We want to sell a cordless robot on tracks that cleans a private pool by itself: floor, walls and waterline. It's for households with pools down to 2.5 m deep who are tired of untangling cables and of lifting a heavy machine. It has to scrub as well as vacuum, and find the walls without help. Plan on 20,000 a year.

On one charge it should clean floors for 5.5 hours, then recharge within 6. It should travel at 9 m/min or better. At full pump power it should draw 220 litres a minute and catch grit down to 0.2 mm. Give it room for 2.5 litres of debris, up to 1.5 kg of wet leaves and sand, which the owner empties from above without tools. Dry mass is 9.5 kg at most, and it has to fit a 480 x 440 x 270 mm storage bay. People will haul it out nose up, by hand or with a pole hook, while it's still full of water, so allow 130 N on whatever they grab. It lives in chlorinated or salt water and in full sun. Everything electrical must be IP68 at 2.5 m. A small child's finger, taken as a 5.6 mm probe, must not reach the pump's blades from outside.

We're a plastics moulder. Our presses are single-shot only, and assembly is people with hand tools. Anything sealed must be leak-tested on the bench before it goes into the machine.

**Design reasoning**

**1. What the water and the owner ask**

- At 2.5 m the pressure is 0.0245 MPa, so a 274 x 75 mm cover carries 500 N.
- Lifted out full, the robot pulls 130 N on its grip.
- At the waterline I assume a third of that weight is out of the water. That is 43 N, and the rest still weighs 6 x 2 / 3 = 4 N in water, so it takes 47 x 0.0744 / 2 = 1.7 N·m at each driven wheel.

**2. A flooded body with small dry units**

One sealed hull would make wiring easy. But a hull of only 12 litres lifts 118 N, and at the mass limit the robot weighs 93 N, so it would float. I let the body flood and seal only two drives, the pump, the battery, the control box and the lamp. Each can be leak-tested on the bench. Foam blocks trim the weight in water to an estimated 6 N.

**3. Basket in the middle, battery behind it**

The basket drops into a central well under a hinged hood. A battery under the well would add its own 31 mm to a 240 mm height and just miss the 270 mm limit, before any clearance. So 14 cells lie in one row across the tail. Their 0.67 kg also offsets part of the two gearmotors, 0.84 kg, in the nose.

**4. The drive motors live inside the brushes**

Motors beside the well would fill both side pockets, and the control box needs one of them. The brush rollers have an empty bore, so a 36 mm gearmotor sits in each.

- Outside the roller, 16, 18 and 48 teeth of module 1.5 drive the front wheel at 3:1. The idler bridges the 55 mm between the axes and keeps roller and wheel turning the same way.
- At 23 rpm the track runs at 2.44 x 0.0744 = 0.18 m/s, or 10.9 m/min. The fin tips move at 7.33 x 0.0442 = 0.32 m/s, so they scrub rather than roll.
- The wheel is rated at 2.5 N·m, which takes 0.83 N·m from the roller's shaft. The 15 W motor gives 15 / 7.33 = 2.0 N·m before losses, and the rest is for the brush.
- At the 5 N·m peak the tooth force is 5 / 0.036 = 139 N. The pinion's root sees 139 / (11 x 1.5 x 0.296) = 28 MPa. Acetal bears that in a stall, not for hours.
- Both motors' reaction, 3.3 N·m, goes into the central support. A screw in front and a fork over the bottom housing's front wall hold it 80 mm apart, with about 42 N at each; in reverse the baffle above takes the fork's share.

**5. Tracks without a tensioner**

The TPU track is moulded 1.1% short and stretched over the wheels: 127 mm² x 0.011 x 25 MPa = 35 N in each run. A tensioner would add moving parts in sand. The price is small reserve: a 5 N·m peak pulls 67 N, which leaves the slack run almost loose. As TPU relaxes, it will go slack; if the teeth can then jump, the motors' current limit must come down. Teeth carry the pull, and the wheel covers overlap the track's edge by 1.5 mm to keep it on.

The 70 N on each 12 mm ABS stub axle gives 70 x 20.8 / 167 = 9 MPa at its root before the ribs help. ABS creeps under a constant load, so ribs and gussets brace each axle. I still expect the wheels to lean in by about 1 degree.

**6. One propeller that sucks, presses and pushes**

A vertical pump would press the robot down but not help it climb, and its motor would stand in the battery. Leaning 45 degrees, the motor fits between well and battery, and the jet does both jobs. At 220 L/min the water leaves the 68 mm duct at 1.0 m/s with 3.7 N of thrust: 2.6 N onto the surface and 2.6 N forward.

The propeller has 48 mm pitch and turns at 2,800 rpm, which would move about 460 L/min without slip. The target needs 48% of that. It takes 0.2 N·m x 293 rad/s = 59 W from a 65 W motor. Most joints on the suction side have gaps of 0.15 to 0.45 mm, so that the water comes mainly through the basket. Four guard rings behind the grille leave gaps of 4 mm, and the propeller's hub lies behind the central hole. Crossbars divide the well's slots into 126 windows of 9.5 x 4 mm. Together they open 4,788 mm², against the duct's 3,632 mm².

**7. Energy**

Seven cells in series and two in parallel hold 14 x 3.6 x 3.5 = 176 Wh. Over 5.5 hours that allows a mean of 32 W, so on floors the pump must run at about two thirds of full speed, where its shaft takes 59 x 0.3 = 18 W. Charging at 1.5 A takes 7 / 1.5 = 4.7 hours, plus the taper at the end.

**8. Materials and how each family is made**

At 20,000 a year moulds pay for nearly everything. Walls are mostly 2.4 to 3 mm, with 0.6 to 1 degree of draft on most faces.

- ASA for the sunlit shells, hood, wheel covers and trims; ABS for the hidden structure.
- Glass-filled PBT for motor housings, gear plates and hinge arms, because it takes up little water and keeps its size.
- Acetal for wheels, gears and roller cores; PP for the basket; PC for windows and the touch panel.
- Single-shot presses rule out two-shot parts, so the TPE brush is a sleeve keyed onto its core, and the blue trims snap in.
- Floats are steamed from foam beads. The inlet flap, gasket and side windows are cut from sheet, and the cell strips are stamped.

**9. Bought parts and leads**

Bought in: motors, cells and protection board, bearings, twin-lip shaft seals, O-rings, infrared and water sensors, touch display, switch, charge port, relief valve, magnets, 180 micron mesh and 124 stainless screws.

Thirteen leads run to keyed IP68 plugs on the control box. Leads that enter our other sealed units are potted there. The lamp's lead has a loop at the hinge, and the battery's loop lets the bottom housing lie beside the robot.

**10. Assembly**

1. Build and test the drives, pump, battery, control box and the hood's lamp.
2. Put both rollers on the central support.
3. Fit switch, water sensor and hinge arms to the chassis, then the top shell.
4. From below, fit pump, floats and control box; screw on the hood.
5. Plug in the front leads; fit baffle and rollers.
6. On each side, fit gear plate, gears, side cover, wheels, track, wheel covers and trims.
7. Plug in the rear leads and close the bottom housing.
8. Drop in the basket.

**11. Service**

The owner lifts the hood by its rear notch and pulls the basket out by its handle. Six screws open the bottom housing to reach the battery.

**12. Check against the brief**

- Size: met, 431 x 396 x 240 mm over fins and trims, in a 480 x 440 x 270 mm bay.
- Mass: 8.2 kg specified, against 9.5 kg at most; to be confirmed by weighing.
- Speed: met by the gearing, 10.9 m/min against 9.
- Run time: 176 / 32 = 5.5 hours, with no reserve for ageing cells. Not shown yet: the pump's shaft leaves 32 - 18 = 14 W for motor losses, drives and electronics, which must be added up. If they take more, or to cover ageing, the pack must grow. To be tested. At 100 W, on walls, it is 1.8 hours.
- Recharge: about 5 hours from a 1.5 A charger, against 6, met.
- Flow: 220 L/min at full power, to be tested. On floors expect about a third less.
- Grit: met for water that enters the basket, with a 0.18 mm mesh. What leaks in behind the mesh isn't filtered, and joints wider than 0.2 mm pass such grit, so this stays open until they are narrowed or sealed.
- Debris: met, about 3 litres with the lid's room, against 2.5, emptied without tools. Lifting 1.5 kg by the lid's latches is to be tested.
- Climbing: missed at the waterline as drawn; walls to be tested. The jet alone doesn't press hard enough; suction at the inlet must add grip, most of all at the waterline. With a third of the robot in the air, which the drives are sized for, it would fall short: at a friction of 0.7 the tracks would need (43 + 4 - 2.6) / 0.7 = 63 N of press, but with 423 / 3 = 141 mm of its length in the air, the inlet, whose front edge is 124 mm from the nose, would draw air and lose its suction. So the infrared sensors have two water contacts on their backs, wired through the same leads, and the controller turns the robot back as soon as a front pair is dry. Their tips are 46 mm from the nose and the brushes' axis is 37 mm from it, so by then the brushes have scrubbed the waterline, and the inlet is still 78 mm under water. The part under water still weighs its share of 6 N, so the tracks then need (130 x 46 / 423 + 6 x 377 / 423 - 2.6) / 0.7 = 24 N of press. Jet and suction fall short of that: at 1.1 m/s the inlet's pressure drops by about 0.6 kPa, or 2 N over 110 x 30 mm, and the jet adds 2.6 N. A skirt round the inlet or more thrust must make up the rest. How fast the contacts shed their water is to be tested.
- Finding walls: two infrared sensors look ahead and one to each side; their range in cloudy water is to be tested.
- Grip at 130 N: eight deck screws share it, at 16 N on average, or 65 N each if the front pair takes it all; the bar itself is to be tested, also on a pole hook.
- IP68 at 2.5 m: to be tested on every unit.
- Finger probe: to be tested. At the grille, three guard rings would leave 21.4 mm in four gaps and stop it with only 0.15 to 0.35 mm to spare, and they can give more than that under a push. The fourth ring narrows the gaps to (21.4 - 1.5) / 5 = 4 mm, which leaves 5.6 - 4 = 1.6 mm to spare; the first mouldings must be gauged, under a push too. With the basket out, the blades lie about 60 mm behind the well's 9.5 mm slots, where ISO 13857 asks for 80 mm, so 2 mm crossbars every 6 mm leave only 4 mm there as well. The probe still passes the 8 mm drain slots underneath. There the blades lie about 100 mm further in, which should be beyond a small child's finger; to be tested, or else the slots must be narrowed. The water sensor also stops the pump in air.
- Chlorine, salt and sun: materials chosen for them, but free chlorine attacks acetal, so its parts may need PBT; ageing to be tested.
- Single-shot moulding: met, with silicone and foam parts from outside.
- Bench testing: met for the sealed units, but the 13 plugs mate only in the machine; each must first be tested on its socket.
- Hand tools: missed. Battery case, cell strips and filter mesh are welded, so you must add welders or buy these in. The weak spot is labour, with 124 screws driven by hand.
- Track tension and axle creep over several seasons: to be tested.

design.py (build123d, millimetres) builds the pieces and their assembly, and ends with product, the parts list, where each made piece names the folder of its shop programs. Its other words: bodies: what moves as one, the first standing still; joins: how the copies of a body hold; joints: a tree, each at 0 in the pose drawn; after: joints that move first; holds_by: the pair that keeps a setting, or hand, or load; stops: copies that meet at the end of a range; couples: gears, screws, belts and cables; rolls: how it runs on the floor; cables: drawn only; order: each copy with the way it comes from, and how far; show: about six seconds of the product at work; comes_out: pulls right out; along: threaded on before the wire is fixed; yearly: how many are made in a year; spec: the ratings, loads, sizes and flows of such a product; drives: what moves each axis; tools: tool points with their payload. Part 1 of 4:

FILE: design.py
"""Cordless tracked pool cleaner. The nose points to -y; +x is its left side."""
import functools
import math

from build123d import *


WALL, SKIN, DRAFT, LEAST_DRAFT = 3, 2.8, 1.0, 0.6
TIGHT, SEAT_TIGHT = 0.04, 0.08  # interference of press fits, and of bearings in moulded seats, on the diameter; a shoulder, knurl or groove holds each besides
SLIDE, END_FLOAT, LAP_GAP = 0.06, 0.3, 0.15  # play under a bearing's inner ring, along a wheel's axle, and in the joints of the suction side
PILOT, CLEAR, BOSS = 2.8, 3.9, 7  # for 3.5 mm thread-forming screws
SMALL_PILOT, SMALL_CLEAR, SMALL_BOSS = 2.3, 3.3, 6  # for 2.9 mm ones
SIDES = (1, -1)  # left, right

# Running gear
AXLE_Y, AXLE_Z = 133, 79
ROLLER_Y, ROLLER_Z = -175, 43
BRUSH_BITE = 1.2  # the floor bends each fin so much, and one is always on it; more would lift the nose, which weighs 4 N in water
TRACK_X, TRACK_W, BELT_R, BELT_T, RIB_H = 157.5, 33.5, 72.5, 3.8, 2.7
WHEEL_TEETH, RUN_TEETH, TOOTH_H, TOOTH_FROM, TOOTH_TO = 60, 34, 2.3, 18.5, 30
TRACK_STRETCH = 2.7  # the track, of 85 Shore A, is drawn slack, so much short at each end: the wheels stretch it by 1.1% to their pitch, with 35 N in each run
TRIM_ANGLES = {(1, -1): 100, (1, 1): 40, (-1, -1): 40, (-1, 1): 40}  # by side and end
RIM_FROM, WHEEL_W, WEB_Z, HUB_D, HUB_FROM, HUB_TO = 1, 33, 14.5, 26, 5.5, 28.5  # from the track's inner edge
COVER_Z, COVER_R, COVER_RISE, COVER_SAG, COVER_BEVEL, COVER_SCREW_R, COVER_SCREW_ANGLE = 33.7, 74, 4.5, 2.4, 4, 23, -28
TRIM_ARM = ((27, 3), (70, 0), (57, -17))  # radius and angle of root, tip and shoulder
PEG_D, HOOK_R, HOOK_Z, TRIM_HOOKS = 4, 54, -4.7, ((-8, 180), (112, 270), (232, 0))  # where each hook stands, and the way its barb faces
MODULE, PINION_TEETH, IDLER_TEETH, GEAR_TEETH, GEAR_X, GEAR_W, MESH_PLAY = 1.5, 16, 18, 48, 157.5, 11, 0.2
GEAR_SCREW_R, GEAR_SCREW_ANGLE, DOG_R, DOG_ANGLE, DOG_D = 24, 32, 27.5, 17, 6
STUB_RING = 40  # the ribbed foot of a stub axle
BRACE_H, BRACES = 14, ((0, 59), (45, 69), (90, 69), (122, 69), (180, 69), (238, 62), (270, 53), (305, 62))  # ribs inside a rear wheel: angle from aft, and reach
GUSSET_YS, CLASP_Y, CLASP_L, CLASP_H = (100, 126), 133, 50, 8  # inside the walls, and where the floor grips their feet
FRONT_GUSSET_Y, FRONT_GUSSET_X, FRONT_GUSSET_FOOT = -114, 136, 30  # behind each front axle, clear of the float and the plugs
WHEEL_BEARING, ROLLER_BEARING, CORE_BEARING = (12, 21, 5), (15, 24, 5), (45, 58, 7)  # 6801, 6802 and 6809: bore, outside, width
BEARING_X, PLATE_T, CORE_BEARING_X = 149, 2.5, 21  # the rollers' outer bearings in the gear plates, and their inner ones on the motors' cans
ROLLER_X, ROLLER_L, FIN_R, SLEEVE_R, FINS, FIN_ANGLE = 9, 132, ROLLER_Z + BRUSH_BITE, 33, 16, 15
CORE_R, CORE_TIP_R, SLEEVE_GRIP, HEX_AF, SQUARE, SQUARE_DEPTH = 31.5, 30.2, 0.65, 16, 10, 6.5
LOBE_R, LOBE_T = 18.5, 2.5  # the adapter's three screws
SUPPORT_W, SUPPORT_R, CAP_X, CAN_X, MOTOR_X, CAN_SCREW_R = 11, 30.5, 6, 8.7, 108, 25.2
CAN_SCREW_ANGLES, CAP_CUP_X = (90, 210, 330), 20
FORK_GAP, FORK_DEPTH, FORK_LEAD, HOOK_T = 3.5, 9, 1.5, 5  # the centre support's fork, over the bottom housing's front wall
SHAFT_D, SHAFT_FLAT, MOTOR_PILOT, MOTOR_BOLT_R, SEAL_D, SEAL_W, MOTOR_WALL = 8, 3, 22, 14, 16, 7, 4

# Body
BODY_X, NOSE_R, SILL_Z, RAIL_X = 156, 75.5, 149.5, 146.5
ARCH_X, ARCH_Z, CHEEK_Z = 147, 84, 77
POST_Y, POST_BACK, POST_SCREW_Z = -208, -205, 52
GRIP = ((99, -147), (70, -190.5))
GRIP_Z = 112
EYE_X, EYE_Z, EYE_W, EYE_H, EYE_Y = 114.5, 124.5, 34, 21, -180
TAIL_Y, TAIL_CORNER_Y, TAIL_SEAM_Z = 190, 199, 78
PORT_X, PORT_Z, PORT_D, TETHER = 100, 88.5, 12, 26
SEAM_Y, SEAM_Z, SEAM_FOOT_Y, SEAM_GAP = 40, 230, -28, 0.5
CONSOLE_SEAM = ((22, 209), (125, 221))
SIDE_X, SIDE_IN_X, SIDE_R, PLATE_Z, PLATE_REAR, FLOOR_Z, FRONT_Y = 153.5, 150, 72, 130, 46, 14, -127  # chassis
WELL_X, WELL_FRONT, WELL_REAR, WELL_R, WELL_TOP = 88, -110, 34, 27, 146.5
SLOTS, SLOT_PITCH, SLOT_W = 9, 14, 9.5
SLOT_ROWS, ROW_PITCH, ROW_H = 14, 6, 4  # the crossbars between the rows keep a child's finger from the blades
BULKHEAD_TOP, BULKHEAD_Y, CONSOLE_SCREWS, SWITCH_AT = 233.5, 42.6, (73, 209), (45, 172)
DECK_SCREWS = ((125, -152), (132, -70), (132, 30), (132, 112))
FLOOR_POSTS, FLOOR_POST_Z, TAIL_POST, TAIL_POST_Z = ((143.5, -103), (143.5, 82)), 118, (70, 176), 100
POSTS = (*((x, y, FLOOR_POST_Z) for x, y in FLOOR_POSTS), (*TAIL_POST, TAIL_POST_Z))
HAT_R, HAT_H, COVER_HATS, PLATE_HATS = 56, 5, (28, -28), (150, 268)  # screws behind the wheels, by angle
BAFFLE_R, BAFFLE_Y, BAFFLE_SCREWS = 48, -148.5, ((-142.5, 102), (-122, 52))
FLANK_X, FLANK_R, FLANK_END, FLANK_T = 191.5, 75.3, 98, 2.7  # side covers
SIDE_EYE_Z, SIDE_EYE_W, SIDE_EYE_H, SIDE_EYE_DEPTH = 128, 30, 17, 2.6
SCOOP_RIM = ((-54, 65), (32, 98), (40, 93), (40, 46), (30, 37), (-62, 24))
SCOOP_LEDGE = ((-53, 64.3), (29, 94.5), (38, 91), (38, 48), (29, 40), (-61, 24.5))
SCOOP_STEP = ((-52.5, 63.7), (26, 90.5), (36, 88), (36, 50.5), (28, 43), (-60.3, 25))
SCOOP_FLOOR = ((-52, 63), (23, 86), (32, 84), (32, 55), (26, 50), (-59, 26))
INLET_Y, INLET_W, INLET_L, LAP, LAP_END = -72, 110, 30, 5, 0.6  # the well ends short of the floor, so that the posts seat first
DRAIN_X, DRAIN_Y, DEFLECTOR_Y, DEFLECTOR_PEGS = 38, 66, -48, (-75, -25, 25, 75)
DRAIN_SLOTS = (-16.5, -5.5, 5.5, 16.5)  # under a flap
STUD_D, STUD_BARB = 3.2, 0.8  # pull-through studs of the rubber flaps
FLOAT_PEGS, NOSE_PEGS, FLOAT_GRIP = ((-115, -104), (-115, -62)), ((-72, -129), (10, -129)), 0.35

# Hood
FACE_Y, FACE_Z, FACE_W, FACE_H, FACE_T, RIM_Y, RIM_LEAN, TUB_Y = -131.5, 186, 185, 66, 2, -133.7, 2.5, -125.5
BAR_W, BAR_H, DOT_X = 89, 5, 66.5
NOTCH_W, NOTCH_Y = 100, 16
HINGE_X, HINGE_Y, HINGE_Z, ARM_W, ARM_SCREW_Z, HOOD_OPENS = 45, -139, 142, 9, (166, 178), 91.5
ARM_SEAT, ARM_BACK, PIN_L = -117.5, -114, 24
NECK_Y, MAGNET_AT, LAMP_SCREW_X, LAMP_LEAD_X = -127.5, (113, -48), 55, 73
LAMP_BOARD, LAMP_RESIN, PROP_L, PROP_Z = (156, 18, 1.0), 2.5, 150, 11.5
DISPLAY_Y, DISPLAY_W, DISPLAY_L, DISPLAY_Z, DISPLAY_TILT = 69, 70, 40, 233.8, 2.5

# Basket, 3.2 litres
BASKET_X, BASKET_FRONT, BASKET_REAR, BASKET_R, BASKET_Z, BASKET_WALL, BASKET_DRAFT = 82, -104, 28, 20, 24, 2.4, 2
RIM_Z, LID_TOP, CHIMNEY_Z, MESH_T, MESH_FROM, MESH_TO = WELL_TOP + WALL, 202, 58, 0.4, 34, 138
HANDLE_TOP, LATCH_X, LATCH_W, LATCH_L, LATCH_BARB, FLAP_T = 233.5, 86, 24, 24, 1.7, 2.5
VENT_Y = -8

# Pump, along its own axis from the outlet grille
OUTLET_Y, OUTLET_Z, PUMP_LEAN, GRILLE_R = 141, 146, 45, 35
GRILLE_FOOT, GRILLE_RINGS = -11, ((5.5, 8.7), (20.3, 22.7))
GUARD_RINGS, GUARD_T = (12.7, 18.2, 23.7, 29.2), 1.5  # deep behind the grille
DUCT_R, EAR_X, EAR_SPREAD, EAR_DEPTH, LEG_R, PUMP_FACE, PUMP_MOTOR_L = 34, 46, 16, -14, 40, -60, 56
MOUTH, CHAMBER_X, CHAMBER_NECK, CHAMBER_ABOVE, CHAMBER_BELOW, PUMP_LEAD = -39, 68, 43, 45, 42, (39.5, 48)

# Battery, 7S2P, and control box
CELLS, CELL_D, CELL_L, CELL_PITCH, BATTERY_Y, BATTERY_W, BATTERY_L, BATTERY_H = 14, 18.4, 65, 19, 128, 274, 75, 31
CELL_PLAY, PAD_Y, PAD_T, PAD_SQUEEZE, WELD_SINK = 0.2, 24, 3, 0.9, 0.3  # the largest cells are 18.6 x 65.3; the weld sinks the case
BATTERY_SCREWS, BATTERY_LEAD_X, BATTERY_VENT_X = ((142, 20), (142, -20)), 58, -80
BOX_X, BOX_Y, BOX_Z, BOX_L, BOX_W, BOX_H, BOX_EAR = 142.5, -9, 74, 162, 90, 37.3, 6
GASKET_T, GASKET_W, GASKET_GAP = 3, 3, 2.3  # the box's bosses set the gap
BOX_HANGERS = ((94, 19.5), (-94, 19.5))  # along the box, and from its base
BOX_SCREWS = (*((x, y) for x in (-69, -23, 23, 69) for y in (-49.5, 49.5)), (85.5, 0), (-85.5, 0))
BOARD_L, BOARD_T, DRIVER_W, DRIVER_Z, MAIN_W, MAIN_Z = 116, 1.6, 62, 7, 78, 22.5
DRIVER_HOLES = tuple((x, y) for x in (-34, 34) for y in (-27, 27))
PUMP_PLUG_PEGS = ((-52.25, -9.35), (-52.25, -4.65))  # Micro-Fit 3.0 socket
MAIN_HOLES = tuple((x, y) for x in (-48, 48) for y in (-35, 35))
THIN, THICK, RESIN_DEPTH, LOW_ROW, HIGH_ROW = 4, 5, 7, 13.5, 28  # the leads' diameters, their potting, and the heights of the box's sockets
CONNECTORS = {THIN: (8, 10, 26), THICK: (12, 14.5, 38)}  # M8 and M12 of IEC 61076-2: thread, and the plug's diameter and length
SOCKET_OUT, SOCKET_IN, PLUG_GRIP, PLUG_HOLE = 9, 6, 5, 11.5
ENTRIES = {  # end of the box (1 is the front), place across, height, lead, and the place across of its header on a board
    "left drive": (1, 8, LOW_ROW, THIN, -12), "right drive": (1, 24, LOW_ROW, THIN, 12),
    "right eye": (1, 11, HIGH_ROW, THIN, 0), "light": (1, 23, HIGH_ROW, THIN, 12), "left eye": (1, 35, HIGH_ROW, THIN, 24),
    "battery": (-1, -16, LOW_ROW, THICK, -21), "pump": (-1, 2, LOW_ROW, THICK, -7), "port": (-1, 18, LOW_ROW, THIN, 7), "switch": (-1, 32, LOW_ROW, THIN, 21),
    "water": (-1, -12, HIGH_ROW, THIN, -16), "right side eye": (-1, 11, HIGH_ROW, THIN, -2), "display": (-1, 23, HIGH_ROW, THIN, 12), "left side eye": (-1, 35, HIGH_ROW, THIN, 24),
}
PROBE_AT = (-45, 162)  # the water sensor, on the bulkhead

# Meridians of the canopy: y on the spine, heading from +x, then (radius, z) from the crown down to the deck.
FLANK = [
    (-75, 0, (34, 237.5), (62, 234), (85, 227), (101, 214), (110, 196), (113, 177), (114, 160), (122, 147), (140, 147), (165, 147)),
    (-35, 0, (34, 239), (62, 236), (85, 230), (99, 217), (108, 198), (114, 178), (118, 160), (127, 147), (144, 147), (165, 147)),
    (0, 0, (33, 239), (60, 236.5), (81, 232.5), (92, 220), (102, 201), (111, 179), (119, 160), (130, 147), (146, 147), (165, 147)),
    (28, 0, (32, 239), (58, 236.5), (79, 233.5), (86, 221), (95, 202), (106, 180), (117, 160), (131, 147), (146, 147), (165, 147)),
    (43, 10, (31, 239), (57, 236.5), (77, 233.5), (82, 222), (89, 203), (101, 181), (115, 161), (132, 147), (148, 147), (170, 147)),
]
STERN = [
    (46, 26, (31, 239), (56, 236), (76, 233), (79, 222), (82, 204), (97, 183), (114, 162), (133, 149), (160, 148), (190, 145)),
    (47, 42, (32, 239), (58, 235.5), (78, 232), (80, 222), (76, 206), (88, 183), (108, 161), (135, 147), (176, 134), (262, 84)),
    (48, 58, (33, 239), (61, 235), (82, 232), (80, 223), (69, 207), (75, 182), (94, 159), (120, 142), (151, 121), (200, 70)),
    (49, 74, (34, 239), (63, 235), (84, 232), (81, 224), (65, 208), (65, 181), (82, 158), (106, 136), (132, 115), (172, 70)),
    (50, 90, (34, 239), (63, 235), (84, 232), (80, 224), (63, 208), (62, 181), (79, 158), (102, 136), (126, 115), (164, 70)),
]
BOW = [  # only their feet are kept: the hood takes the place of the rest
    (-101, -90, (10, 237), (16, 235), (22, 229), (27, 216), (32, 198), (36, 178), (40, 160), (48, 147), (72, 147), (120, 147)),
    (-100, -50, (14, 237), (24, 235), (32, 229), (39, 216), (45, 198), (50, 178), (56, 160), (68, 147), (95, 147), (190, 147)),
    (-98, -26, (26, 237), (48, 235), (66, 229), (80, 216), (90, 198), (96, 178), (104, 160), (116, 147), (145, 147), (250, 147)),
    (-92, -12, (32, 237), (58, 235), (80, 228), (95, 215), (104, 197), (108, 177), (110, 160), (118, 147), (140, 147), (180, 147)),
]
SNOUT = [  # the hood's own sections toward the oval face; the waist behind its lower corners is shallower
    (-139, 0, (32, 219.5), (60, 219.5), (80, 218), (93, 203), (97, 186), (92, 166), (78, 152), (58, 148), (44, 143), (34, 130)),
    (-131, 0, (32, 225), (60, 224), (81, 220), (95, 205), (100, 187), (96, 168), (85, 155), (76, 147), (72, 139), (70, 130)),
    (-124, 0, (32, 229), (60, 226.5), (81, 221), (96, 206), (101, 189), (101, 170), (100, 158), (102, 147), (108, 140), (116, 132)),
    (-114, 0, (33, 232.5), (61, 229.5), (82, 223), (97, 209), (104, 191), (106, 172), (107, 159), (112, 147), (126, 144), (140, 140)),
    (-98, 0, (34, 235.5), (62, 232), (84, 225), (100, 212), (108, 194), (110, 175), (111, 160), (118, 147), (135, 146), (155, 145)),
]


# ---------------------------------------------------------------- sketches and features
CUT, KEEP = Mode.SUBTRACT, Mode.INTERSECT
UP, DOWN = (0, 0, 1), (0, 0, -1)


def slope(angle):
    return math.tan(math.radians(angle))


def polar(radius, angle, centre=(0, 0)):
    return centre[0] + radius * math.cos(math.radians(angle)), centre[1] + radius * math.sin(math.radians(angle))


def level(z):
    return Plane.XY.offset(z)


def side_plane(x):
    """Sketches on it are in (y, z); it faces +x."""
    return Plane.YZ.offset(x)


def front_plane(y):
    """Sketches on it are in (x, z); it faces -y."""
    return Plane.XZ.offset(-y)


def outline(points, plane=Plane.XY):
    """A closed sketch that faces along its plane. A point's third number rounds that corner."""
    face = Face(Wire.make_polygon([(p[0], p[1], 0) for p in points]))
    for x, y, radius in (p for p in points if len(p) == 3):
        face = face.fillet_2d(radius, [face.vertices().sort_by_distance((x, y, 0))[0]])
    return plane * (face if face.normal_at().Z > 0 else -face)


def oblong(width, length, radius=0, plane=Plane.XY, at=(0, 0)):
    corners = [(at[0] + a * width / 2, at[1] + b * length / 2) for a, b in ((-1, -1), (1, -1), (1, 1), (-1, 1))]
    return outline([(*corner, radius) for corner in corners] if radius else corners, plane)


def stadium(width, height, plane=Plane.XY, at=(0, 0)):
    a, r = (width - height) / 2, height / 2
    edges = [Edge.make_line((-a, -r), (a, -r)), Edge.make_three_point_arc((a, -r), (a + r, 0), (a, r)),
             Edge.make_line((a, r), (-a, r)), Edge.make_three_point_arc((-a, r), (-a - r, 0), (-a, -r))]
    return plane * Face(Wire(edges)).translate((*at, 0))


def disc(diameter, plane=Plane.XY, at=(0, 0)):
    return plane * Face(Wire.make_circle(diameter / 2)).translate((*at, 0))


def section(*points):
    """Half a section in (radius, z), to revolve about Z."""
    return outline(points, Plane.XZ)


def drafted(face, length, draft=DRAFT):
    """A sketch drawn out along its normal (against it, for a negative length), narrowing by the draft."""
    normal = face.normal_at() * math.copysign(1, length)
    plane = Plane(face.center(), z_dir=normal)
    flat = plane.to_local_coords(face if length > 0 else -face)
    flat = Face(flat.outer_wire())
    flat = flat if flat.normal_at().Z > 0 else -flat
    return plane * Solid.extrude_taper(flat, (0, 0, abs(length)), draft)


def peg(at, way, length, diameter, draft=0.0):
    """A boss or a core pin: it narrows along its way by the draft."""
    plane, tip = Plane(at, z_dir=way), diameter / 2 - length * slope(draft)
    return Solid.make_cone(diameter / 2, tip, length, plane) if draft else Solid.make_cylinder(diameter / 2, length, plane)


def slab(x, y, z):
    (x0, x1), (y0, y1), (z0, z1) = sorted(x), sorted(y), sorted(z)
    return Solid.make_box(x1 - x0, y1 - y0, z1 - z0, Plane((x0, y0, z0)))


def around(shape, count, start=0):
    return [shape.rotate(Axis.Z, start + 360 * k / count) for k in range(count)]


def both_sides(*shapes):
    return [*shapes, *(shape.mirror(Plane.YZ) for shape in shapes)]


def whole(half):
    return half.fuse(half.mirror(Plane.YZ)).clean().solid()


def flatted(diameter, flat, plane):
    """The section of a shaft with a flat."""
    reach = math.sqrt(diameter ** 2 / 4 - flat ** 2)
    return plane * Face(Wire([Edge.make_three_point_arc((flat, reach), (-diameter / 2, 0), (flat, -reach)), Edge.make_line((flat, -reach), (flat, reach))]))


def lead_cup(lead):
    """Where a lead leaves a dry room: its boss, and the cup with the hole in its floor, which is z = 0. The resin seals the lead and takes its pull."""
    bore = lead + 6
    return peg((0, 0, 0), UP, RESIN_DEPTH, bore + 4.4, DRAFT), [peg((0, 0, 0), UP, RESIN_DEPTH, bore, -DRAFT), peg((0, 0, 0), DOWN, WALL, lead + 0.2)]


def gear_outline(teeth, plane, inset):
    """Involute teeth of 20 degrees, one of them on +x, set in all round by so much."""
    pitch, backlash = MODULE * teeth / 2, 0.05 + 5 * inset
    base, tip, root = pitch * math.cos(math.radians(20)), pitch + MODULE - inset, pitch - 1.25 * MODULE - inset
    involute = lambda r: math.tan(math.acos(min(base / r, 1))) - math.acos(min(base / r, 1))
    half = lambda r: math.degrees((math.pi * MODULE - backlash) / 4 / pitch + involute(pitch) - involute(r))
    start, edges = max(base, root), []
    for k in range(teeth):
        spot = lambda r, way, k=k: polar(r, 360 * k / teeth + way * half(r))
        flank = lambda way: [spot(r, way) for r in (start, (start + tip) / 2, tip)]
        edges += [Edge.make_line(spot(root, -1), spot(start, -1))] if start > root else []
        edges += [Edge.make_three_point_arc(*flank(-1)), Edge.make_line(spot(tip, -1), spot(tip, 1)), Edge.make_three_point_arc(*flank(1)[::-1])]
        edges += [Edge.make_line(spot(start, 1), spot(root, 1))] if start > root else []
        edges.append(Edge.make_line(spot(root, 1), spot(root, -1, k + 1)))
    return plane * Face(Wire(edges))


def toothed(teeth, thick_end=0):
    """The draft of the idler's teeth is opposed to its neighbours', so that they bear over their whole width."""
    return Solid.make_loft([gear_outline(teeth, level(z), abs(z - thick_end) * slope(LEAST_DRAFT)).outer_wire() for z in (0, GEAR_W)], ruled=True)


# ---------------------------------------------------------------- the skin
def fair(points, u):
    """The point at u (0 to 1) of the cubic B-spline that these control points span."""
    spans = len(points) - 3
    knots = [0, 0, 0, *range(spans + 1), spans, spans, spans]
    t = u * spans
    k = min(int(t), spans - 1)
    run = [Vector(*p) for p in points[k:k + 4]]
    for level in (1, 2, 3):
        for j in range(3, level - 1, -1):
            a = (t - knots[k + j]) / (knots[k + j + 4 - level] - knots[k + j])
            run[j] = run[j - 1] * (1 - a) + run[j] * a
    return run[3]


def meridian(row):
    """A row's control points in space."""
    y, heading, *points = row
    c, s = math.cos(math.radians(heading)), math.sin(math.radians(heading))
    return [(r * c, y + r * s, z) for r, z in ((0, points[0][1]), *points)]


def under(rows, wall, low, high, all_round=False, columns=56, steps=26):
    """The part of a box on the +x side that lies under the surface of these meridians, or a wall's thickness further in."""
    net = [meridian(row) for row in rows]
    skip = 2 if all_round else 0
    if all_round:
        other = [[(-x, y, z) for x, y, z in m] for m in net]
        net = other[3:0:-1] + net + other[-2:-5:-1]
    spans = len(net) - 3
    lines = [[tuple(fair(m, i / steps)) for m in net] for i in range(steps + 1)]
    grid = [[fair(line, (skip + (spans - 2 * skip) * j / columns) / spans) for j in range(columns + 1)] for line in lines]
    sunk = []
    for i, line in enumerate(grid):
        sunk.append([])
        for j, p in enumerate(line):
            along = grid[max(i, 1)][min(j + 1, columns)] - grid[max(i, 1)][max(j - 1, 0)]
            down = grid[min(i + 1, steps)][j] - grid[max(i - 1, 0)][j]
            normal = along.cross(down)
            if abs(p.X) < 1e-6:
                normal = Vector(0, normal.Y, normal.Z)
            sunk[-1].append(p + normal.normalized() * wall - Vector(0.3, 0, 0))
    skin = Face.make_surface_from_array_of_points(sunk, tol=0.05, min_deg=3)
    block = Solid.make_box(*(b - a for a, b in zip(low, high)), Plane(low))
    return min(block.split(skin, keep=Keep.ALL), key=lambda part: part.distance_to((1, (low[1] + high[1]) / 2, low[2] + 1)))


@functools.cache
def canopy(wall=0.0):
    """Half of deck, fairing and console as one smooth body; with a wall, the room inside it."""
    return under((*BOW, *FLANK, *STERN), wall, (0, -210, 76 - wall), (BODY_X + 2, 200, 250), all_round=True, steps=44 if wall else 26)


@functools.cache
def hood_body(wall=0.0):
    """Half of the hood's outer body; with a wall, the room inside it."""
    return under((*SNOUT, *FLANK, *STERN[:2]), wall, (0, RIM_Y - 2.5 + 2.5 * wall, SILL_Z - wall), (BODY_X, SEAM_Y + 2 + wall, 250), columns=45)


def skin_height(x, y):
    return max(point.Z for point, _ in canopy().find_intersection_points(Axis((x, y, 0), UP)))


def seam_run(z, shift):
    """The y of the hood's slanted rear seam at a height."""
    run = (SEAM_Y - SEAM_FOOT_Y) / (SEAM_Z - SILL_Z)
    return SEAM_FOOT_Y + run * (z - SILL_Z) + shift * math.hypot(1, run)


def hood_zone(shift=0.0):
    """What lies above the sill and ahead of the hood's seam."""
    points = [(-230, SILL_Z - shift), (seam_run(SILL_Z - shift, shift), SILL_Z - shift), (seam_run(SEAM_Z, 0) + shift, SEAM_Z - shift / 2), (SEAM_Y + shift, 260), (-230, 260)]
    return Solid.extrude(outline(points, side_plane(-200)), (400, 0, 0))


def console_zone():
    (y0, z0), (y1, z1) = CONSOLE_SEAM
    height = lambda y: z0 + (y - y0) * (z1 - z0) / (y1 - y0)
    return Solid.extrude(outline([(-40, height(-40)), (160, height(160)), (160, 270), (-40, 270)], side_plane(-200)), (400, 0, 0))


def ahead_of_tail(wall, z, length):
    """What lies ahead of the tail's hollow rear face, from a height on."""
    corner, middle = TAIL_CORNER_Y - wall, TAIL_Y - wall
    rear = Edge.make_three_point_arc((BODY_X + 6, corner + 0.7), (0, middle), (-BODY_X - 6, corner + 0.7))
    face = Face(Wire([rear, *Wire.make_polygon([rear @ 1, (-BODY_X - 6, -230), (BODY_X + 6, -230), rear @ 0], close=False).edges()]))
    return drafted(level(z) * face, length)


@functools.cache
def upper_body(wall=0.0):
    """Half of nose, deck, rails and fairing; with a wall, the room under them."""
    radius, foot, edge = NOSE_R - wall, 60 - wall, BODY_X + bool(wall)
    nose = Edge.make_three_point_arc((-AXLE_Y - radius, AXLE_Z), polar(radius, 135, (-AXLE_Y, AXLE_Z)), (-AXLE_Y, AXLE_Z + radius))
    back = Wire.make_polygon([nose @ 1, (-AXLE_Y, 255), (215, 255), (215, foot), (-AXLE_Y - radius, foot), nose @ 0], close=False)
    with BuildPart() as rail:
        extrude(stadium(2 * (AXLE_Y + radius), 2 * radius, side_plane(RAIL_X - 9), (0, AXLE_Z)), edge - RAIL_X + 9)
        extrude(outline([(RAIL_X + wall + 0.2, 158), (RAIL_X + wall - 3.6, 89), (170, 89), (170, 158)], front_plane(210)), 390, mode=KEEP)
        add(slab((0, 170), (-220, 0), (0, 100)), mode=CUT)
        if not wall:
            fillet([e for e in rail.edges() if e.bounding_box().max.X < RAIL_X + 1 and e.bounding_box().max.Z > 140 and e.bounding_box().size.Y > 20], 4)
    with BuildPart() as body:
        add(canopy(wall))
        extrude(side_plane(0) * Face(Wire([nose, *back.edges()])), edge, dir=(1, 0, 0), mode=KEEP)
        add([hood_zone(wall)], mode=CUT)
        if wall:
            add(rail.part)
        add(ahead_of_tail(wall, foot, 200), mode=KEEP)
        if not wall:
            fillet([e for e in body.edges() if e.bounding_box().min.Y > TAIL_Y - 5 and e.bounding_box().size.X > 100 and e.center().Z > 90], 9)
            add(rail.part & ahead_of_tail(0.4, foot, 200))
    return body.part


def grip_opening(grow=0.0):
    (rear_x, rear_y), (front_x, front_y) = GRIP
    corners = [(rear_x + 1.85 * grow, rear_y + grow, 5 + grow), (front_x + 0.54 * grow, front_y - grow, 14 + grow)]
    return drafted(outline([*corners, *[(-x, y, r) for x, y, r in corners[::-1]]], level(SILL_Z + 2)), GRIP_Z - SILL_Z - 2 - (not grow), 2)


def eye_opening(grow=0.0):
    """The funnel of a front sensor window, about x = 0."""
    return drafted(oblong(EYE_W + 1.6 + 2 * grow, EYE_H + 1.6 + 2 * grow, 3.5 + grow, front_plane(-206), (0, EYE_Z)), -206 - EYE_Y - 1.6, 3)


PUMP = Pos(0, OUTLET_Y, OUTLET_Z) * Rot(-PUMP_LEAN, 0, 0)
PUMP_EARS = [(PUMP * Pos(EAR_X, way * EAR_SPREAD, EAR_DEPTH)).position for way in (1, -1)]


def port_place():
    """On the tail's rear face, with z pointing out of it."""
    sag = (TAIL_CORNER_Y + 0.7 - TAIL_Y) * (PORT_X / (BODY_X + 6)) ** 2
    return Plane((PORT_X, TAIL_Y + sag + 0.03 - (PORT_Z - 60) * slope(DRAFT), PORT_Z), x_dir=(1, 2 * sag / PORT_X, 0), z_dir=(-2 * sag / PORT_X, 1, slope(DRAFT))).location


# ---------------------------------------------------------------- the body's shells
def make_top_shell():
    outside = upper_body()
    feet = [(x, y, PLATE_Z + WALL) for x, y in DECK_SCREWS] + [(*TAIL_POST, TAIL_POST_Z)] + [(p.X, p.Y, p.Z + 1.5) for p in PUMP_EARS]
    bosses = [(x, y, z, min(skin_height(x + dx, y + dy) for dx, dy in ((3.5, 0), (0, 3.5), (0, -3.5), (-3.5, 0))) - z - 0.6) for x, y, z in feet]
    mx, my = MAGNET_AT
    with BuildPart() as half:
        add(outside)
        room = upper_body(SKIN).cut(grip_opening(SKIN))
        room = room.cut(*(peg((x, y, z), UP, 60, BOSS, -LEAST_DRAFT) for x, y, z, _ in bosses), peg((mx, my, SILL_Z - 4.5), UP, 9, 12, -DRAFT),
                        *(slab((HINGE_X + way * (ARM_W / 2 + 1), HINGE_X + way * (PIN_L / 2 - 1)), (HINGE_Y - 1.5, HINGE_Y + 1.5), (HINGE_Z + 2.2, 160)) for way in SIDES))
        add(room, mode=CUT)
        add([console_zone(), grip_opening(), Pos(EYE_X, 0, 0) * eye_opening(0.05)], mode=CUT)
        extrude(outline([(-1, 0), (-1, ARCH_Z), (ARCH_X, ARCH_Z, 6.5), (ARCH_X, CHEEK_Z), (170, CHEEK_Z), (170, 0)], front_plane(-150)), 80, mode=CUT)
        extrude(outline([(GRIP[0][1] + 1.7, SILL_Z + 0.5), (GRIP[0][1] - 0.5, SILL_Z + 0.5), (GRIP[0][1] - 0.5, SILL_Z - 1.7)], side_plane(-1)), GRIP[0][0] - 8, mode=CUT)
        add(slab((-1, 170), (0, 220), (0, TAIL_SEAM_Z)), mode=CUT)
        add(Solid.extrude(outline([(POST_Y, POST_SCREW_Z - 6), (POST_BACK - 0.06, POST_SCREW_Z - 6), (POST_BACK + 0.44, 97), (POST_Y + 1.6, 92), (POST_Y, ARCH_Z)], side_plane(0)), (5, 0, 0)))
        well = [(-1, WELL_FRONT - 3.5), (WELL_X + 4, WELL_FRONT - 3.5, 30), (WELL_X + 4, 5), (WELL_X, 22), (WELL_X - 8, 45), (-1, 45)]
        extrude(outline(well, level(140)), 100, mode=CUT)
        add([slab((HINGE_X - ARM_W / 2 - 0.6, HINGE_X + ARM_W / 2 + 0.6), (NECK_Y, -110), (140, 160)), peg((mx, my, SILL_Z - 5), UP, 3.8, 8.1)], mode=CUT)
        extrude(level(95) * Face(Wire.make_ellipse(GRILLE_R + 0.4, GRILLE_R * math.cos(math.radians(PUMP_LEAN)) + 1.1)).translate((0, OUTLET_Y - 1.4, 0)), 85, mode=CUT)
        add([peg((x, y, z), UP, max(height - 1.5, 11.5), PILOT, LEAST_DRAFT) for x, y, z, height in bosses], mode=CUT)
    with BuildPart() as shell:
        add(whole(half.part))
        add([peg((0, POST_Y - 1, POST_SCREW_Z), (0, 1, 0), 5, CLEAR), peg(port_place().position - Vector(0, 5, 0), (0, 1, 0), 8, PORT_D + 0.6),
             peg((port_place() * Pos(-TETHER, 0, 0)).position - Vector(0, 5, 0), (0, 1, 0), 8, STUD_D + 0.2), slab((LAMP_LEAD_X - PLUG_HOLE / 2, LAMP_LEAD_X + PLUG_HOLE / 2), (-124, -100), (140, 160))], mode=CUT)
    return shell.part


def bulkhead_plane(behind=0.0):
    """The bulkhead leans back by its draft; sketches on it are in (x, z), and it faces forward."""
    return Plane((0, BULKHEAD_Y + behind - CONSOLE_SCREWS[1] * slope(LEAST_DRAFT), 0), x_dir=(1, 0, 0), z_dir=(0, -1, slope(LEAST_DRAFT)))


DISPLAY = Pos(0, DISPLAY_Y, DISPLAY_Z) * Rot(-DISPLAY_TILT, 0, 0)


def make_console():
    """The tinted touch panel behind the hood. Its underside is flat where the display is bonded on; two ears lie against the bulkhead."""
    x, z = CONSOLE_SCREWS
    with BuildPart() as half:
        add(canopy() & console_zone())
        add(hood_zone(), mode=CUT)
        add(canopy(SKIN) & DISPLAY * slab((-1, 120), (-90, 90), (-50, 0)), mode=CUT)
        ear = Solid.extrude(outline([(SEAM_Y, z - 6), *((BULKHEAD_Y + up * slope(LEAST_DRAFT), z + up) for up in (-6, 24)), (SEAM_Y, z + 24)], side_plane(x - 5)), (20, 0, 0))
        add(ear & Solid.extrude(outline([(x - 5, z - 6), (x + 5, z - 6), (x + 12.3, z + 3.5), (x + 8.7, z + 12), (x + 4, z + 20.5), (x - 5, z + 24)], front_plane(SEAM_Y)), (0, 5, 0)))
        add(peg((x, SEAM_Y, z), (0, 1, 0), 3, CLEAR), mode=CUT)
    return whole(half.part)


def tub(grow=0.0, back=TUB_Y):
    """The oval pocket in the hood's front."""
    return drafted(stadium(FACE_W + 0.6 + 2 * grow, FACE_H + 0.6 + 2 * grow, front_plane(-138), (0, FACE_Z)), -138 - back)


def face_props():
    """They bear the face under water."""
    return [drafted(oblong(PROP_L, 1.6, 0, front_plane(TUB_Y), (0, FACE_Z + way * PROP_Z)), TUB_Y - FACE_Y - FACE_T) for way in SIDES]


LAMP_CUP = Plane((LAMP_LEAD_X, TUB_Y + 1.5, FACE_Z), z_dir=(0, 1, 0)).location


def make_hood():
    mx, my = MAGNET_AT
    lean, foot = slope(RIM_LEAN), SILL_Z + SEAM_GAP
    with BuildPart() as half:
        add(hood_body())
        add(hood_zone(-SEAM_GAP), mode=KEEP)
        extrude(outline([(RIM_Y + 40 * lean, FACE_Z - 40), (RIM_Y - 50 * lean, FACE_Z + 50), (-150, 240), (-150, 140)], side_plane(-1)), 130, mode=CUT)
        room = hood_body(SKIN).cut(tub(2, TUB_Y + WALL), peg((mx, my, foot - 4), UP, 60, 11.2, -LEAST_DRAFT).cut(peg((mx, my, foot - 4), UP, 60, 7.4, LEAST_DRAFT)),
                                   peg((LAMP_SCREW_X, TUB_Y, FACE_Z), (0, 1, 0), 11, SMALL_BOSS, DRAFT),
                                   *(peg((HINGE_X, TUB_Y, z), (0, 1, 0), ARM_SEAT - TUB_Y, BOSS, DRAFT) for z in ARM_SCREW_Z))
        add(room, mode=CUT)
        add([tub(0, FACE_Y + FACE_T), tub(-1.5).cut(*face_props())], mode=CUT)
        extrude(oblong(NOTCH_W, 60, 10, level(215), (0, NOTCH_Y + 30)), 30, mode=CUT)
        add([peg((mx, my, foot), UP, 3.1, 8.1), peg((LAMP_SCREW_X, TUB_Y, FACE_Z), (0, 1, 0), 9.6, SMALL_PILOT, LEAST_DRAFT),
             *(peg((HINGE_X, ARM_SEAT, z), (0, -1, 0), 6.6, SMALL_PILOT, LEAST_DRAFT) for z in ARM_SCREW_Z)], mode=CUT)
    boss, holes = lead_cup(THIN)
    with BuildPart() as hood:
        add([whole(half.part), LAMP_CUP * boss])
        add([LAMP_CUP * hole for hole in holes], mode=CUT)
    return hood.part


def lenses(grow=0.0):
    return [oblong(BAR_W + grow, BAR_H + grow, 0.6), *(oblong(BAR_H + grow, BAR_H + grow, 1, at=(side * DOT_X, 0)) for side in SIDES)]


def make_face():
    """z points forward from its back."""
    with BuildPart() as face:
        add(drafted(stadium(FACE_W, FACE_H), FACE_T))
        extrude(lenses(0.2), FACE_T, mode=CUT)
    return face.part


def make_light_guide():
    with BuildPart() as guide:
        extrude(oblong(2 * DOT_X + 12, 11, 2), -1.4)
        extrude(lenses(), FACE_T)
        extrude([disc(7.5, at=(side * LAMP_SCREW_X, 0)) for side in SIDES], -2, mode=CUT)
    return guide.part


def make_hinge_arm():
    """A gooseneck about x = 0. Its heel bears on the back of the hood's pocket, under the two screws.."""
    hinge, inner, outer, heel = (HINGE_Y, HINGE_Z), 19, 25, TUB_Y + WALL
    plane, step, top = side_plane(0), ARM_SCREW_Z[0] - 5, ARM_SCREW_Z[1] + 5
    with BuildPart() as arm:
        add(peg((0, *hinge), (1, 0, 0), ARM_W / 2, 2 * outer, DRAFT))
        add(drafted(outline([(HINGE_Y - 3, HINGE_Z), (HINGE_Y - 3, 100), (-90, 100), (-90, step), (heel, step), (heel, HINGE_Z)], plane), ARM_W / 2), mode=KEEP)
        add(drafted(outline([(heel, SILL_Z + 2), (ARM_BACK, HINGE_Z), (ARM_BACK, top, 1.5), (ARM_SEAT, top), (ARM_SEAT, step, 1), (heel, step)], plane), ARM_W / 2))
        bay = peg((ARM_W / 2, *hinge), (-1, 0, 0), ARM_W / 2, 2 * inner, DRAFT)
        add(bay.cut(drafted(outline([(HINGE_Y - 9, HINGE_Z), (HINGE_Y - 9, 110), (HINGE_Y + 8, 110), (HINGE_Y + 8, HINGE_Z - 18), (HINGE_Y + 3, HINGE_Z - 15, 3), (HINGE_Y + 3, HINGE_Z)], plane), ARM_W / 2)), mode=CUT)
        add(peg((0, *hinge), (1, 0, 0), ARM_W / 2, 8.4, DRAFT))
        face = side_plane(ARM_W / 2)
        groove = drafted(disc(2 * outer - 4, face, hinge), -WALL).cut(drafted(disc(2 * inner + 4.2, side_plane(ARM_W / 2 - WALL), hinge), WALL)) & slab((0, 9), (HINGE_Y, -90), (100, SILL_Z + 3))
        pockets = ([(-1, -6), (-1, -22.4), (7, -21), (1, -17), (1, -6)], [(18.7, 10.5), (22.4, 3), (22.8, 16.8), (18.7, 16.8)])
        add([groove, *(drafted(outline([(HINGE_Y + y, HINGE_Z + z) for y, z in pocket], face), -WALL) for pocket in pockets)], mode=CUT)
        mirror(about=Plane.YZ)
        add([peg((-ARM_W, *hinge), (1, 0, 0), 2 * ARM_W, 4 - TIGHT), *(peg((0, ARM_SEAT, z), (0, 1, 0), 4, SMALL_CLEAR) for z in ARM_SCREW_Z)], mode=CUT)
    return arm.part


def make_front_window():
    """Infrared-clear: a funnel flush with the nose, and the pane at its bottom."""
    with BuildPart() as window:
        add(eye_opening())
        extrude(disc(2 * NOSE_R, side_plane(-30), (-AXLE_Y, AXLE_Z)), 60, mode=KEEP)
        add(eye_opening(-1.4) & slab((-30, 30), (-220, EYE_Y), (0, 200)), mode=CUT)
    return window.part


def make_side_window():
    with BuildPart() as window:
        extrude(oblong(SIDE_EYE_W, SIDE_EYE_H, 2), 1.5)
    return window.part


def make_side_cover():
    """Left. Its lugs lie behind the wheels."""
    back, depth, half = FLANK_X - FLANK_T, FLANK_X - SIDE_X, BELT_R - TOOTH_H - 0.7
    spots = [hat_spot(a, end) for a in COVER_HATS for end in SIDES]
    cups, holes = hats(spots, 0.6)
    arches = lambda radius, draft: [peg((FLANK_X, end * AXLE_Y, AXLE_Z), (-1, 0, 0), depth, 2 * radius, draft) for end in SIDES]
    ramp = lambda y: 0.4 + 4 * (y + 59) / 91
    terraces = ((SCOOP_RIM, 0), (SCOOP_LEDGE, 0.4), (SCOOP_STEP, 0.5), (SCOOP_FLOOR, 1))
    scoop = lambda shift: Solid.make_loft([Wire.make_polygon([(FLANK_X + 0.1 - part * (ramp(y) + 0.1) - shift, y, z) for y, z in corners]) for corners, part in terraces], ruled=True)
    lean, lug = depth * slope(LEAST_DRAFT), FLANK_R - HAT_R + 0.7
    ends = lambda reach, rise: [oblong(2 * (reach - less), 2 * (rise - less), 0, side_plane(x), (0, AXLE_Z)) for x, less in ((SIDE_X, lean), (back, 0))]
    with BuildPart() as cover:
        loft(ends(FLANK_END, half), ruled=True)
        extrude(oblong(2 * FLANK_END, 2 * BELT_R - 1.4, 0, side_plane(back), (0, AXLE_Z)), FLANK_T)
        add(arches(FLANK_R, LEAST_DRAFT), mode=CUT)
        room = drafted(oblong(2 * FLANK_END - 6, 2 * half - 4.6, 0, side_plane(SIDE_X), (0, AXLE_Z)), back - SIDE_X, LEAST_DRAFT)
        add(room.cut(*arches(FLANK_R + FLANK_T, LEAST_DRAFT)).cut(scoop(FLANK_T)).cut(slab((back - 1.5, back), (-18, 18), (SIDE_EYE_Z - 11, SIDE_EYE_Z + 11))), mode=CUT)
        for y, z in spots:
            angle = math.degrees(math.atan2(z - AXLE_Z, y - math.copysign(AXLE_Y, y)))
            extrude(outline([polar(7, angle + way * 90, polar(r, angle, (y, z))) for r, way in ((0, -1), (lug, -1), (lug, 1), (0, 1))], side_plane(SIDE_X)), FLANK_T)
        add(cups)
        add([*holes, scoop(0)], mode=CUT)
        extrude(outline([(FLANK_X, 22), (FLANK_X - 1.3, 6), (FLANK_X + 1, 6)], front_plane(120)), 240, mode=CUT)
        extrude(oblong(SIDE_EYE_W + 0.4, SIDE_EYE_H + 0.4, 2.2, side_plane(FLANK_X), (0, SIDE_EYE_Z)), -SIDE_EYE_DEPTH, mode=CUT)
        extrude(oblong(SIDE_EYE_W - 4.5, SIDE_EYE_H - 4.5, 1, side_plane(FLANK_X), (0, SIDE_EYE_Z)), -5, mode=CUT)
    return cover.part


def make_right_side_cover():
    return mirror(make_side_cover(), Plane.YZ)


def wall_x(z):
    """The inner face of the chassis' side walls."""
    return SIDE_IN_X + abs(z - PLATE_Z) * slope(LEAST_DRAFT)


def between_walls(gap=0.0):
    edge = [(wall_x(z) - gap, z) for z in (-30, PLATE_Z, 280)]
    return Solid.extrude(outline([*edge, *[(-x, z) for x, z in edge[::-1]]], front_plane(280)), (0, -560, 0))


def well_plan(grow, z):
    return oblong(2 * (WELL_X + grow), WELL_REAR - WELL_FRONT + 2 * grow, WELL_R + grow, level(z), (0, (WELL_FRONT + WELL_REAR) / 2))


def well_room():
    return drafted(well_plan(0, WELL_TOP), -WELL_TOP, LEAST_DRAFT)


def stub_rib(*slope_points):
    """A rib from a stub axle outward. Its inner end stops the bearing's inner ring."""
    stop, reach = TRACK_X + HUB_FROM - SIDE_X, slope_points[0][0]
    profile = section((5, 0), *slope_points, (7.4, stop - 1), (7.2, stop), (5, stop))
    return Solid.extrude(profile.translate((0, 2, 0)), (0, -4, 0)) & drafted(oblong(2 * reach, 2.2, at=(reach, 0)), BRACE_H, LEAST_DRAFT)

def brace(reach):
    """A rear axle's rib: it rises where it has passed the wheel's hub."""
    clear = HUB_D / 2 + 1
    return stub_rib((reach, 0), (reach - 0.5, 3), (0.6 * reach, BRACE_H), (clear + 0.3, BRACE_H), (clear, TRACK_X + HUB_FROM - SIDE_X - 1))


def wall_gusset(y, low, *edge):
    """Between the plate and a side wall; its free edge rises from low through these points in (x, z)."""
    profile = outline([(SIDE_X - 1, PLATE_Z), (SIDE_X - 1, low), (wall_x(low) - 3, low), *edge], front_plane(y + 2))
    return Solid.extrude(profile, (0, -4, 0)) & drafted(oblong(80, 3, 0, level(PLATE_Z), (SIDE_IN_X, y)), low - PLATE_Z, LEAST_DRAFT)


def rear_gusset(y):
    """It ends above the battery."""
    return wall_gusset(y, FLOOR_Z + WALL + BATTERY_H + 6, (SIDE_IN_X - 11, PLATE_Z - 26), (120, PLATE_Z - 2), (120, PLATE_Z))


def front_gusset():
    """It keeps the track's pull from turning the front wheel in."""
    return wall_gusset(FRONT_GUSSET_Y, FRONT_GUSSET_FOOT, (FRONT_GUSSET_X + 0.6, AXLE_Z), (FRONT_GUSSET_X, PLATE_Z))


def make_chassis():
    """Side walls with the stub axles, the basket's well, and the plate and bulkhead that tie them. Ribs and gussets brace the axles."""
    top, out = PLATE_Z + WALL, (1, 0, 0)
    spots = [hat_spot(a, end) for a in COVER_HATS for end in SIDES] + [hat_spot(a) for a in PLATE_HATS]
    cx, cz = CONSOLE_SCREWS
    with BuildPart() as half:
        extrude(stadium(2 * (AXLE_Y + SIDE_R), 2 * SIDE_R, side_plane(SIDE_IN_X), (0, AXLE_Z)), SIDE_X - SIDE_IN_X)
        add([between_walls(), slab((0, 160), (-220, 220), (0, FLOOR_Z - 2)), slab((0, 160), (TAIL_CORNER_Y - 5.5, 220), (0, 160))], mode=CUT)
        extrude(outline([(-220, 0), (-158, 0), (-158, CHEEK_Z, 8), (-220, CHEEK_Z)], side_plane(140)), 20, mode=CUT)
        plate = [(0, -144), (107, -144), (107, -160, 5), (SIDE_X - 1, -160), (SIDE_X - 1, 128), (117, 128, 6), (117, PLATE_REAR, 10), (0, PLATE_REAR)]
        extrude(outline(plate, level(PLATE_Z)), WALL)
        one_side = slab((0, 160), (-200, 200), (0, 250))
        add([drafted(well_plan(WALL - 0.1, PLATE_Z), FLOOR_Z + WALL + LAP_END - PLATE_Z, LEAST_DRAFT) & one_side, drafted(well_plan(WALL, top), WELL_TOP - top, LEAST_DRAFT) & one_side])
        extrude(outline([(0, top - 1), (118, top - 1), (117, 146), (104, 162), (92, 184), (80.5, 205), (77.5, 214), (70, 226.5), (56, 231.5), (20, BULKHEAD_TOP), (0, BULKHEAD_TOP)], bulkhead_plane()), -WALL)
        add(peg((cx, BULKHEAD_Y + 2, cz), (0, 1, 0), 10, BOSS, DRAFT))
        add([peg((x, y, PLATE_Z), DOWN, PLATE_Z - FLOOR_POST_Z, BOSS + 0.3, DRAFT) for x, y in FLOOR_POSTS])
        add([drafted(oblong(4, 9.6, 0, level(top), (HINGE_X + way * (ARM_W / 2 + 2.6), HINGE_Y)), HINGE_Z + 2 - top) for way in SIDES])
        add([peg((SIDE_X, y, z), out, HAT_H, BOSS + 0.2, DRAFT) for y, z in spots])
        for end in SIDES:
            bore, shoulder, tip = WHEEL_BEARING[0] - SLIDE, TRACK_X + HUB_FROM - SIDE_X, TRACK_X + HUB_TO + END_FLOAT - SIDE_X
            stub = section((0, 0), (bore / 2 + 0.1, 0), (bore / 2, shoulder), (bore / 2, tip - 0.4), (bore / 2 - 0.4, tip), (0, tip))
            rim = section((STUB_RING / 2 - 2.2, 0), (STUB_RING / 2, 0), (STUB_RING / 2 - 0.1, 4), (STUB_RING / 2 - 2.1, 4))
            ribs = around(stub_rib((STUB_RING / 2 - 1, 0), (STUB_RING / 2 - 1.2, 3)), 6) if end < 0 else [brace(reach).rotate(Axis.Z, angle) for angle, reach in BRACES]
            add([side_plane(SIDE_X) * Pos(end * AXLE_Y, AXLE_Z) * solid for solid in (Solid.revolve(stub, 360, Axis.Z), Solid.revolve(rim, 360, Axis.Z), *ribs)])
            add(peg((SIDE_X + tip, end * AXLE_Y, AXLE_Z), (-1, 0, 0), tip + 4, 4, LEAST_DRAFT), mode=CUT)
        add([front_gusset(), *(rear_gusset(y) for y in GUSSET_YS)])
        add(slab((140, 160), (CLASP_Y - CLASP_L / 2 - 0.5, CLASP_Y + CLASP_L / 2 + 0.5), (0, FLOOR_Z + WALL + 0.3)), mode=CUT)
        add([well_room(), slab((HINGE_X - ARM_W / 2 - 0.6, HINGE_X + ARM_W / 2 + 0.6), (-150, WELL_FRONT - 3), (PLATE_Z - 1, 150))], mode=CUT)
        add([slab((HINGE_X - PIN_L / 2, HINGE_X + PIN_L / 2), (HINGE_Y - 2.1, HINGE_Y + 2.1), (HINGE_Z, 150)), peg((HINGE_X - PIN_L / 2, HINGE_Y, HINGE_Z), out, PIN_L, 4.2)], mode=CUT)
        add([*(peg((x, y, PLATE_Z), UP, WALL, CLEAR) for x, y in DECK_SCREWS), *(peg((x, y, FLOOR_POST_Z), UP, 12, PILOT, LEAST_DRAFT) for x, y in FLOOR_POSTS),
             *(peg((SIDE_X + HAT_H, y, z), (-1, 0, 0), 9, PILOT, LEAST_DRAFT) for y, z in spots), *(peg((SIDE_X, y, z), (-1, 0, 0), 4, CLEAR) for y, z in BAFFLE_SCREWS),
             peg((SIDE_X, 0, top + 6.5), (-1, 0, 0), 4, PLUG_HOLE), peg((cx, BULKHEAD_Y + 12, cz), (0, -1, 0), 13, PILOT + 0.1, LEAST_DRAFT)], mode=CUT)
    with BuildPart() as chassis:
        add(whole(half.part))
        extrude([oblong(SLOT_W, ROW_H, 0, front_plane(WELL_REAR - 3), ((k - SLOTS // 2) * SLOT_PITCH, 80 + (row - (SLOT_ROWS - 1) / 2) * ROW_PITCH))
                 for k in range(SLOTS) for row in range(SLOT_ROWS)], -7, mode=CUT)
        add([peg((x, y, PLATE_Z), DOWN, 30, 4.4, LEAST_DRAFT) for x, y in (*FLOAT_PEGS, *NOSE_PEGS)])
        add([peg((BOX_X - z, BOX_Y - x, PLATE_Z), DOWN, PLATE_Z - FLOOR_POST_Z, BOSS + 0.3, DRAFT) for x, z in BOX_HANGERS])
        add([*(peg((BOX_X - z, BOX_Y - x, FLOOR_POST_Z), UP, 12, PILOT, LEAST_DRAFT) for x, z in BOX_HANGERS), peg((LAMP_LEAD_X, -119, PLATE_Z), UP, WALL, PLUG_HOLE),
             *(peg((x, BULKHEAD_Y - 2, z), (0, 1, 0), 6, d + 0.3) for (x, z), d in ((SWITCH_AT, 16), (PROBE_AT, 12)))], mode=CUT)
    return chassis.part


def make_baffle():
    """Closes the body behind and above the rollers; its middle rib shows in the grip. The front sensors' leads lie in its notches."""
    roller, reach, foot = (ROLLER_Y, ROLLER_Z), SIDE_IN_X + 2, ROLLER_Z + 37
    with BuildPart() as baffle:
        extrude(disc(2 * (BAFFLE_R + WALL), side_plane(0), roller), reach)
        add(slab((0, reach), (BAFFLE_Y, -100), (ROLLER_Z + 2, 99)), mode=KEEP)
        add([slab((0, reach), (BAFFLE_Y, BAFFLE_Y + WALL), (foot, GRIP_Z - 0.5)), slab((108, reach), (BAFFLE_Y, BAFFLE_Y + WALL), (foot, PLATE_Z - 0.5))])
        for y, z in BAFFLE_SCREWS:
            boss = [peg((138, y, z), (1, 0, 0), reach - 138, BOSS), Solid.extrude(outline([(y, z - 3.5), (y, z + 3.5), (y - 6, z + 3.6), (y - 6, z - 3.6)], side_plane(138)), (reach - 138, 0, 0))]
            add([solid & drafted(oblong(26, 20, 0, front_plane(y - 7), (reach - 0.5, z)), -12) for solid in boss])
        extrude(disc(2 * BAFFLE_R, side_plane(0), roller), reach, mode=CUT)
        add(between_walls(0.02), mode=KEEP)
        add([slab((0, SUPPORT_W / 2 + 0.3), (-140, -100), (0, ROLLER_Z + 8.2)), *(peg((reach, y, z), (-1, 0, 0), 12.6, PILOT, LEAST_DRAFT) for y, z in BAFFLE_SCREWS)], mode=CUT)
        mirror(about=Plane.YZ)
        add(drafted(oblong(WALL, 22, 0, front_plane(BAFFLE_Y), (0, GRIP_Z - 13)), 7))
        extrude([oblong(6, 20, 2.5, front_plane(BAFFLE_Y), (side * EYE_X, EYE_Z + 6)) for side in SIDES], -WALL, mode=CUT)
    return baffle.part


def lower_body(wall=0.0):
    """The bottom housing's outer shape; with a wall, the room in it."""
    top = TAIL_SEAM_Z - 0.3
    profile = [(FRONT_Y - 0.6 + wall, 99), (FRONT_Y + 0.4 + wall, FLOOR_Z + wall, 8 - wall), (172 - wall / 2, FLOOR_Z + wall, 14 - wall), (207 - 1.2 * wall, 70), (207 - 1.2 * wall, 99)]
    return Solid.extrude(outline(profile, side_plane(-155)), (310, 0, 0)) & ahead_of_tail(wall + 0.4, top + bool(wall), -80)


def drain_pegs(side):
    return [(side * DRAIN_X + dx, DRAIN_Y - 17) for dx in (-16, 0, 16)]


def make_bottom_housing():
    """The slots behind the well have flaps; the outer ones let the body flood and drain. The left inner rib steadies the control box.
    A lip laps the well's foot, and the inlet's collar reaches up into the basket, so that the pump draws through the inlet. Two clasps grip the walls under the rear axles."""
    floor = FLOOR_Z + WALL
    lip, inner, outer, top = -(WELL_TOP - floor) * slope(LEAST_DRAFT) - LAP_GAP, wall_x(floor + CLASP_H) - LAP_GAP, SIDE_X + LAP_GAP, floor + CLASP_H
    clasp = outline([(inner - 2.2, FLOOR_Z), (outer + 2.6, FLOOR_Z), (outer + 2.4, top), (outer + 0.8, top), (outer + 0.1, top - 1.5), (outer, floor), (inner, floor),
                     (inner - 0.1, top - 1.5), (inner - 0.8, top), (inner - 2, top)], front_plane(CLASP_Y + CLASP_L))
    clasp = Solid.extrude(clasp, (0, -2 * CLASP_L, 0)) & drafted(oblong(30, CLASP_L, 0, level(FLOOR_Z), (SIDE_X, CLASP_Y)), top - FLOOR_Z)
    posts = [(side * x, y, z) for x, y, z in POSTS for side in SIDES]
    with BuildPart() as bottom:
        add(lower_body())
        ribs = [drafted(oblong(1.8, length, 0, level(floor), (side * x, y)), 7) for x, y, length in ((146, -12, 172), (95.6, -18, 206)) for side in SIDES]
        ribs += [drafted(oblong(INLET_W + 4, INLET_L + 4, 8, level(floor), (0, INLET_Y)), BASKET_Z - 1 - floor),
                 drafted(oblong(INLET_W + 2 - 2 * LAP_GAP, INLET_L + 2 - 2 * LAP_GAP, 6 - LAP_GAP, level(BASKET_Z - 1), (0, INLET_Y)), LAP + 1, 3),
                 drafted(well_plan(lip, floor), LAP).cut(drafted(well_plan(lip - 1.6, floor + LAP), -LAP))]
        add(lower_body(WALL).cut(*ribs), mode=CUT)
        add([slab((-160, 160), (-140, -110), (ROLLER_Z + 1.5, 99)), slab((-SUPPORT_W / 2 - 0.3, SUPPORT_W / 2 + 0.3), (-140, -110), (ROLLER_Z - 8.2, 99))], mode=CUT)
        add(between_walls(0.3), mode=KEEP)
        add(both_sides(clasp))
        add([peg((x, y, z), DOWN, z - FLOOR_Z, 12, -LEAST_DRAFT) & lower_body().fuse(slab((-160, 160), (-120, 190), (60, 130))) for x, y, z in posts])
        add([peg((x, y, FLOOR_Z), UP, WALL, STUD_D + 0.2) for x, y in (*drain_pegs(1), *drain_pegs(-1), *((x, DEFLECTOR_Y) for x in DEFLECTOR_PEGS))], mode=CUT)
        add([hole for x, y, z in posts for hole in (peg((x, y, z - WALL), DOWN, z, 7.4, -LEAST_DRAFT), peg((x, y, z), DOWN, WALL, CLEAR))], mode=CUT)
        add(drafted(oblong(INLET_W + 2, INLET_L + 2, 7, level(FLOOR_Z), (0, INLET_Y)), BASKET_Z + LAP - FLOOR_Z, 8), mode=CUT)
        extrude([oblong(8, 22, 2, level(FLOOR_Z), (side * DRAIN_X + dx, DRAIN_Y)) for side in SIDES for dx in DRAIN_SLOTS], WALL, mode=CUT)
        extrude([oblong(5, 22, 2, level(FLOOR_Z), (side * x, DRAIN_Y - 8)) for side in SIDES for x in (106, 116, 126)], WALL, mode=CUT)
        add([peg((side * x, BATTERY_Y + y, FLOOR_Z), UP, WALL, CLEAR) for x, y in BATTERY_SCREWS for side in SIDES], mode=CUT)
    return bottom.part


def stud(x, y, z):
    """It is pulled through the floor, and its barb springs out behind."""
    r, neck = STUD_D / 2, WALL + 0.05
    return Pos(x, y, z) * Solid.revolve(section((0, 0), (r, 0), (r, neck), (r + STUD_BARB, neck), (r + STUD_BARB, neck + 0.5), (1.1, neck + 3), (0, neck + 3)), 360, Axis.Z)


def make_drain_flap():
    """Suction holds it shut. Under the floor it drops open when the robot is lifted out."""
    with BuildPart() as flap:
        extrude(oblong(52, 38, 4, at=(0, -3)), 1.5)
        add([stud(x - DRAIN_X, y - DRAIN_Y, 1.5) for x, y in drain_pegs(1)])
    return flap.part


def make_deflector():
    """A soft lip behind the inlet, which draws the water in along the floor.."""
    with BuildPart() as strip:
        extrude(outline([(-6, 0), (5, 0), (5, -2), (-4, -2), (-4.6, -11), (-5.8, -11)], side_plane(-105)), 210)
        add([stud(x, 0, 0) for x in DEFLECTOR_PEGS])
    return strip.part


def peg_holes(pegs):
    return [peg((x, y, PLATE_Z), DOWN, 32, 4.4 - 2 * FLOAT_GRIP, LEAST_DRAFT) for x, y in pegs]
